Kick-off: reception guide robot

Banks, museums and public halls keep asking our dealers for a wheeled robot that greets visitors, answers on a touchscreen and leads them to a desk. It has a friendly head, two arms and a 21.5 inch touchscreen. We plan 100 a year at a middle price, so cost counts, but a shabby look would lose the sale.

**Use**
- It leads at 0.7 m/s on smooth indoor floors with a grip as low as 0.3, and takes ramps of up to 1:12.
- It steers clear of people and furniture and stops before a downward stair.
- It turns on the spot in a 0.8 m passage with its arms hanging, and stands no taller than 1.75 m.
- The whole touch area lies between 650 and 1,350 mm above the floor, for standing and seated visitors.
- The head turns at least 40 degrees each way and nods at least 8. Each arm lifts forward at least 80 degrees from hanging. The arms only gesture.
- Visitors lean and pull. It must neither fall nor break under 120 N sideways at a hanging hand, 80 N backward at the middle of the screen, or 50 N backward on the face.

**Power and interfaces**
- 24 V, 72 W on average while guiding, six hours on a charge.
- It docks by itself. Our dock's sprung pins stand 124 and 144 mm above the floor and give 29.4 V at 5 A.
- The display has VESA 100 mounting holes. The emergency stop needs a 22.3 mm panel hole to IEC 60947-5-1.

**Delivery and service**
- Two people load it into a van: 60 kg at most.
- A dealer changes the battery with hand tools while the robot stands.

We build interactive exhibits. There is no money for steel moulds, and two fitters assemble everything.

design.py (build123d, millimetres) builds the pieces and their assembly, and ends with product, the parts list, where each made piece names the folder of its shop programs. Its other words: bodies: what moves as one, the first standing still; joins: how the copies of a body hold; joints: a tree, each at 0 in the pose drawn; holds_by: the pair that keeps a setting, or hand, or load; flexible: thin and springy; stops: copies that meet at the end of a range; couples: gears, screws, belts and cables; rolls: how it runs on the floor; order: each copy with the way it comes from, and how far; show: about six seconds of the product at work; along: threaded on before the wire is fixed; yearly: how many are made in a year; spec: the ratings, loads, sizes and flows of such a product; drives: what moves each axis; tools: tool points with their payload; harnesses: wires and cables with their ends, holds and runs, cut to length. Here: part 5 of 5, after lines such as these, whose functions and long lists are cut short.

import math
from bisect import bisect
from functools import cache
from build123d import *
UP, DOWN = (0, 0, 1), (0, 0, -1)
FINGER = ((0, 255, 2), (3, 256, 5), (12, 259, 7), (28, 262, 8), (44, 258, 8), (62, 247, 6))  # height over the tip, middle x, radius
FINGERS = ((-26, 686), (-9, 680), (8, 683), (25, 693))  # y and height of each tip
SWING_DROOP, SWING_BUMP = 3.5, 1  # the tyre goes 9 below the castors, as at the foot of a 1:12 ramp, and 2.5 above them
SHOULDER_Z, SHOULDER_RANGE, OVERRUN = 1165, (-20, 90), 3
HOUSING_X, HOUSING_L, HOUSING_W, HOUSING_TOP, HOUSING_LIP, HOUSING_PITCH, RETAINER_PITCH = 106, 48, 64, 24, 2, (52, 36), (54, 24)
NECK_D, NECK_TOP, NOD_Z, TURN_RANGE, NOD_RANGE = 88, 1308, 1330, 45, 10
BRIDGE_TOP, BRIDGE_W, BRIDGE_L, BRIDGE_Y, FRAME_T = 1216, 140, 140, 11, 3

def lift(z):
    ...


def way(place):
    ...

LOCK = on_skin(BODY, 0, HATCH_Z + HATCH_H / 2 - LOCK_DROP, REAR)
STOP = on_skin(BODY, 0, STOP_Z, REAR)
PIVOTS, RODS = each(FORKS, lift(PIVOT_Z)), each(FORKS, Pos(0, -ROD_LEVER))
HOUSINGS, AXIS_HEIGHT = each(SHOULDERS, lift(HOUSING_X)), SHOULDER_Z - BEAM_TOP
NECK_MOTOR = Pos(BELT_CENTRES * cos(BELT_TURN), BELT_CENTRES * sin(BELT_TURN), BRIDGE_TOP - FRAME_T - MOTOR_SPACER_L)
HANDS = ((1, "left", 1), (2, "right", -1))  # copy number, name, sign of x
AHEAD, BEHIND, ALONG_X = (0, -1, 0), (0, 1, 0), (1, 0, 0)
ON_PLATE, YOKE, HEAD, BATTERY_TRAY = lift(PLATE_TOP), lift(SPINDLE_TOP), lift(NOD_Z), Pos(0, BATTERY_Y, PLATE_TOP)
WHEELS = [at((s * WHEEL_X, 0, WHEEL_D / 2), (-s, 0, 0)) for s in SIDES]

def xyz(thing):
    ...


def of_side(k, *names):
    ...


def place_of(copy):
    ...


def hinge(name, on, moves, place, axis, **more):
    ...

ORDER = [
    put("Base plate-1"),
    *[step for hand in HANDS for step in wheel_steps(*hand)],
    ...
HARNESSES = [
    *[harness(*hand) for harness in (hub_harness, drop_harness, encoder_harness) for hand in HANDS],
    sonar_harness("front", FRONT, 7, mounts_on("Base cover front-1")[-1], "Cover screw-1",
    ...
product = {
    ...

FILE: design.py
    "joints": [
        *[joint for k, side, _ in HANDS for joint in (
            hinge(f"{side} suspension", "frame", f"{side} swing arm", PIVOTS[k - 1], (1, 0, 0), range=[-SWING_DROOP, SWING_BUMP], holds_by="load"),  # the floor sets it
            hinge(f"{side} wheel", f"{side} swing arm", f"{side} wheel", WHEELS[k - 1], (1, 0, 0)),
            hinge(f"{side} shoulder", "frame", f"{side} arm", HOUSINGS[k - 1] * lift(HOUSING_L / 2), (-1, 0, 0), range=list(SHOULDER_RANGE)))],
        *[joint for k, carrier in enumerate(("frame", "frame", "left swing arm", "right swing arm"), 1) for joint in (
            hinge(f"castor {k} swivel", carrier, f"castor {k} hood", place_of(f"Castor hood-{k}"), UP),
            hinge(f"castor {k} roll", f"castor {k} hood", f"castor {k} wheels", place_of(f"Castor wheels-{k}"), (1, 0, 0)))],
        hinge("head turn", "frame", "neck", lift(BRIDGE_TOP), UP, range=[-TURN_RANGE, TURN_RANGE]),
        hinge("neck motor", "frame", "neck rotor", NECK_MOTOR, UP),
        hinge("head nod", "neck", "head", HEAD, (1, 0, 0), range=[-NOD_RANGE, NOD_RANGE]),
        {"name": "stop button", "type": "slide", "on": "frame", "moves": "stop button", "at": xyz(STOP), "axis": xyz(-way(STOP)), "range": [0, 5],
         "holds_by": ["Stop button body-1", "Stop button head-1"]},
        hinge("hatch lock", "frame", "lock", LOCK, way(LOCK), range=[0, 90], holds_by=["Lock barrel-1", "Lock plug-1"]),
    ],
    "stops": [{"joint": f"{side} suspension", "at": end, "between": [f"Swing arm-{k}", stop]}
              for k, side, _ in HANDS for end, stop in zip((-SWING_DROOP, SWING_BUMP), of_side(k, "Bump stop", "Stop pad"))],
    "couples": [{"follows": "neck motor", "drive": "head turn", "between": ["Motor pulley-1", "Spindle pulley-1"], "belt": "Neck belt-1"}],
    "rolls": {"along": list(AHEAD), "wheels": [[f"{side} wheel", f"Hub tyre-{k}"] for k, side, _ in HANDS] + [[f"castor {k} roll", f"Castor wheels-{k}"] for k in range(1, 5)]},
    "drives": [
        # The wheels are braked electrically and have no holding brake, so a robot that is stopped, switched off or flat can be pushed away.
        *[{"joint": f"{side} wheel", "by": of_side(k, "Hub stator", "Hub rotor"), "rated": 4, "peak": 10, "speed": 573} for k, side, _ in HANDS],
        # Motor and ratio give 0.33 x 20 x 0.8 = 5.3 N m at the set current; the 42 mm gearhead bears 10 without end and 20 for moments.
        # An arm that is forced turns the motor back at 8.3 N m, or its 0.25 N m brake at 6.3, and the encoder on the shaft keeps its place.
        *[{"joint": f"{side} shoulder", "by": of_side(k, "Shoulder gearhead", "Gearhead shaft"), "rated": 3, "peak": 5, "speed": 45, "brake": True} for k, side, _ in HANDS],
        {"joint": "head turn", "by": ["Neck motor-1", "Neck motor shaft-1"], "rated": 0.65, "peak": 1.3, "speed": 60},
        {"joint": "head nod", "by": ["Nod servo-1", "Servo horn-1"], "rated": 0.7, "peak": 2, "speed": 40},
    ],
    "tools": [{"on": f"{side.capitalize()} hand-1", "at": [s * FINGER[0][1], *FINGERS[1]], "payload_kg": 0} for _, side, s in HANDS],
    "harnesses": HARNESSES,
    "order": ORDER,
    "show": [
        {"move": {"roll": 400}, "seconds": 1.2},
        {"move": {"head nod": NOD_RANGE, "right shoulder": 25, "left shoulder": 25}, "seconds": 0.7},
        {"light": True, "seconds": 0.3},
        {"move": {"head nod": 0, "head turn": 40, "left shoulder": 85, "right shoulder": -15}, "seconds": 1.4},
        {"move": {"head turn": -35, "left shoulder": 15, "right shoulder": 55}, "seconds": 1.6},
        {"move": {"head turn": 0, "left shoulder": 0, "right shoulder": 0, "roll": 800}, "seconds": 1.3},
    ],
    "spec": {"size": [598, 596, 1550], "grams": 45000,
             "volts": 24, "watts": 72, "run_hours": 6, "mates": [["Screen hanger-1", "VESA 100"]],
             "loads": [{"on": "Left hand-1", "newtons": 120, "way": ALONG_X, "at": [FINGER[3][1], FINGERS[1][0], FINGERS[1][1] + FINGER[3][0]]},  # a visitor's pull or push, up to where the robot tilts
                       {"on": "Face-1", "newtons": 50, "way": BEHIND}, {"on": "Touch panel-1", "newtons": 80, "way": BEHIND}]},
}
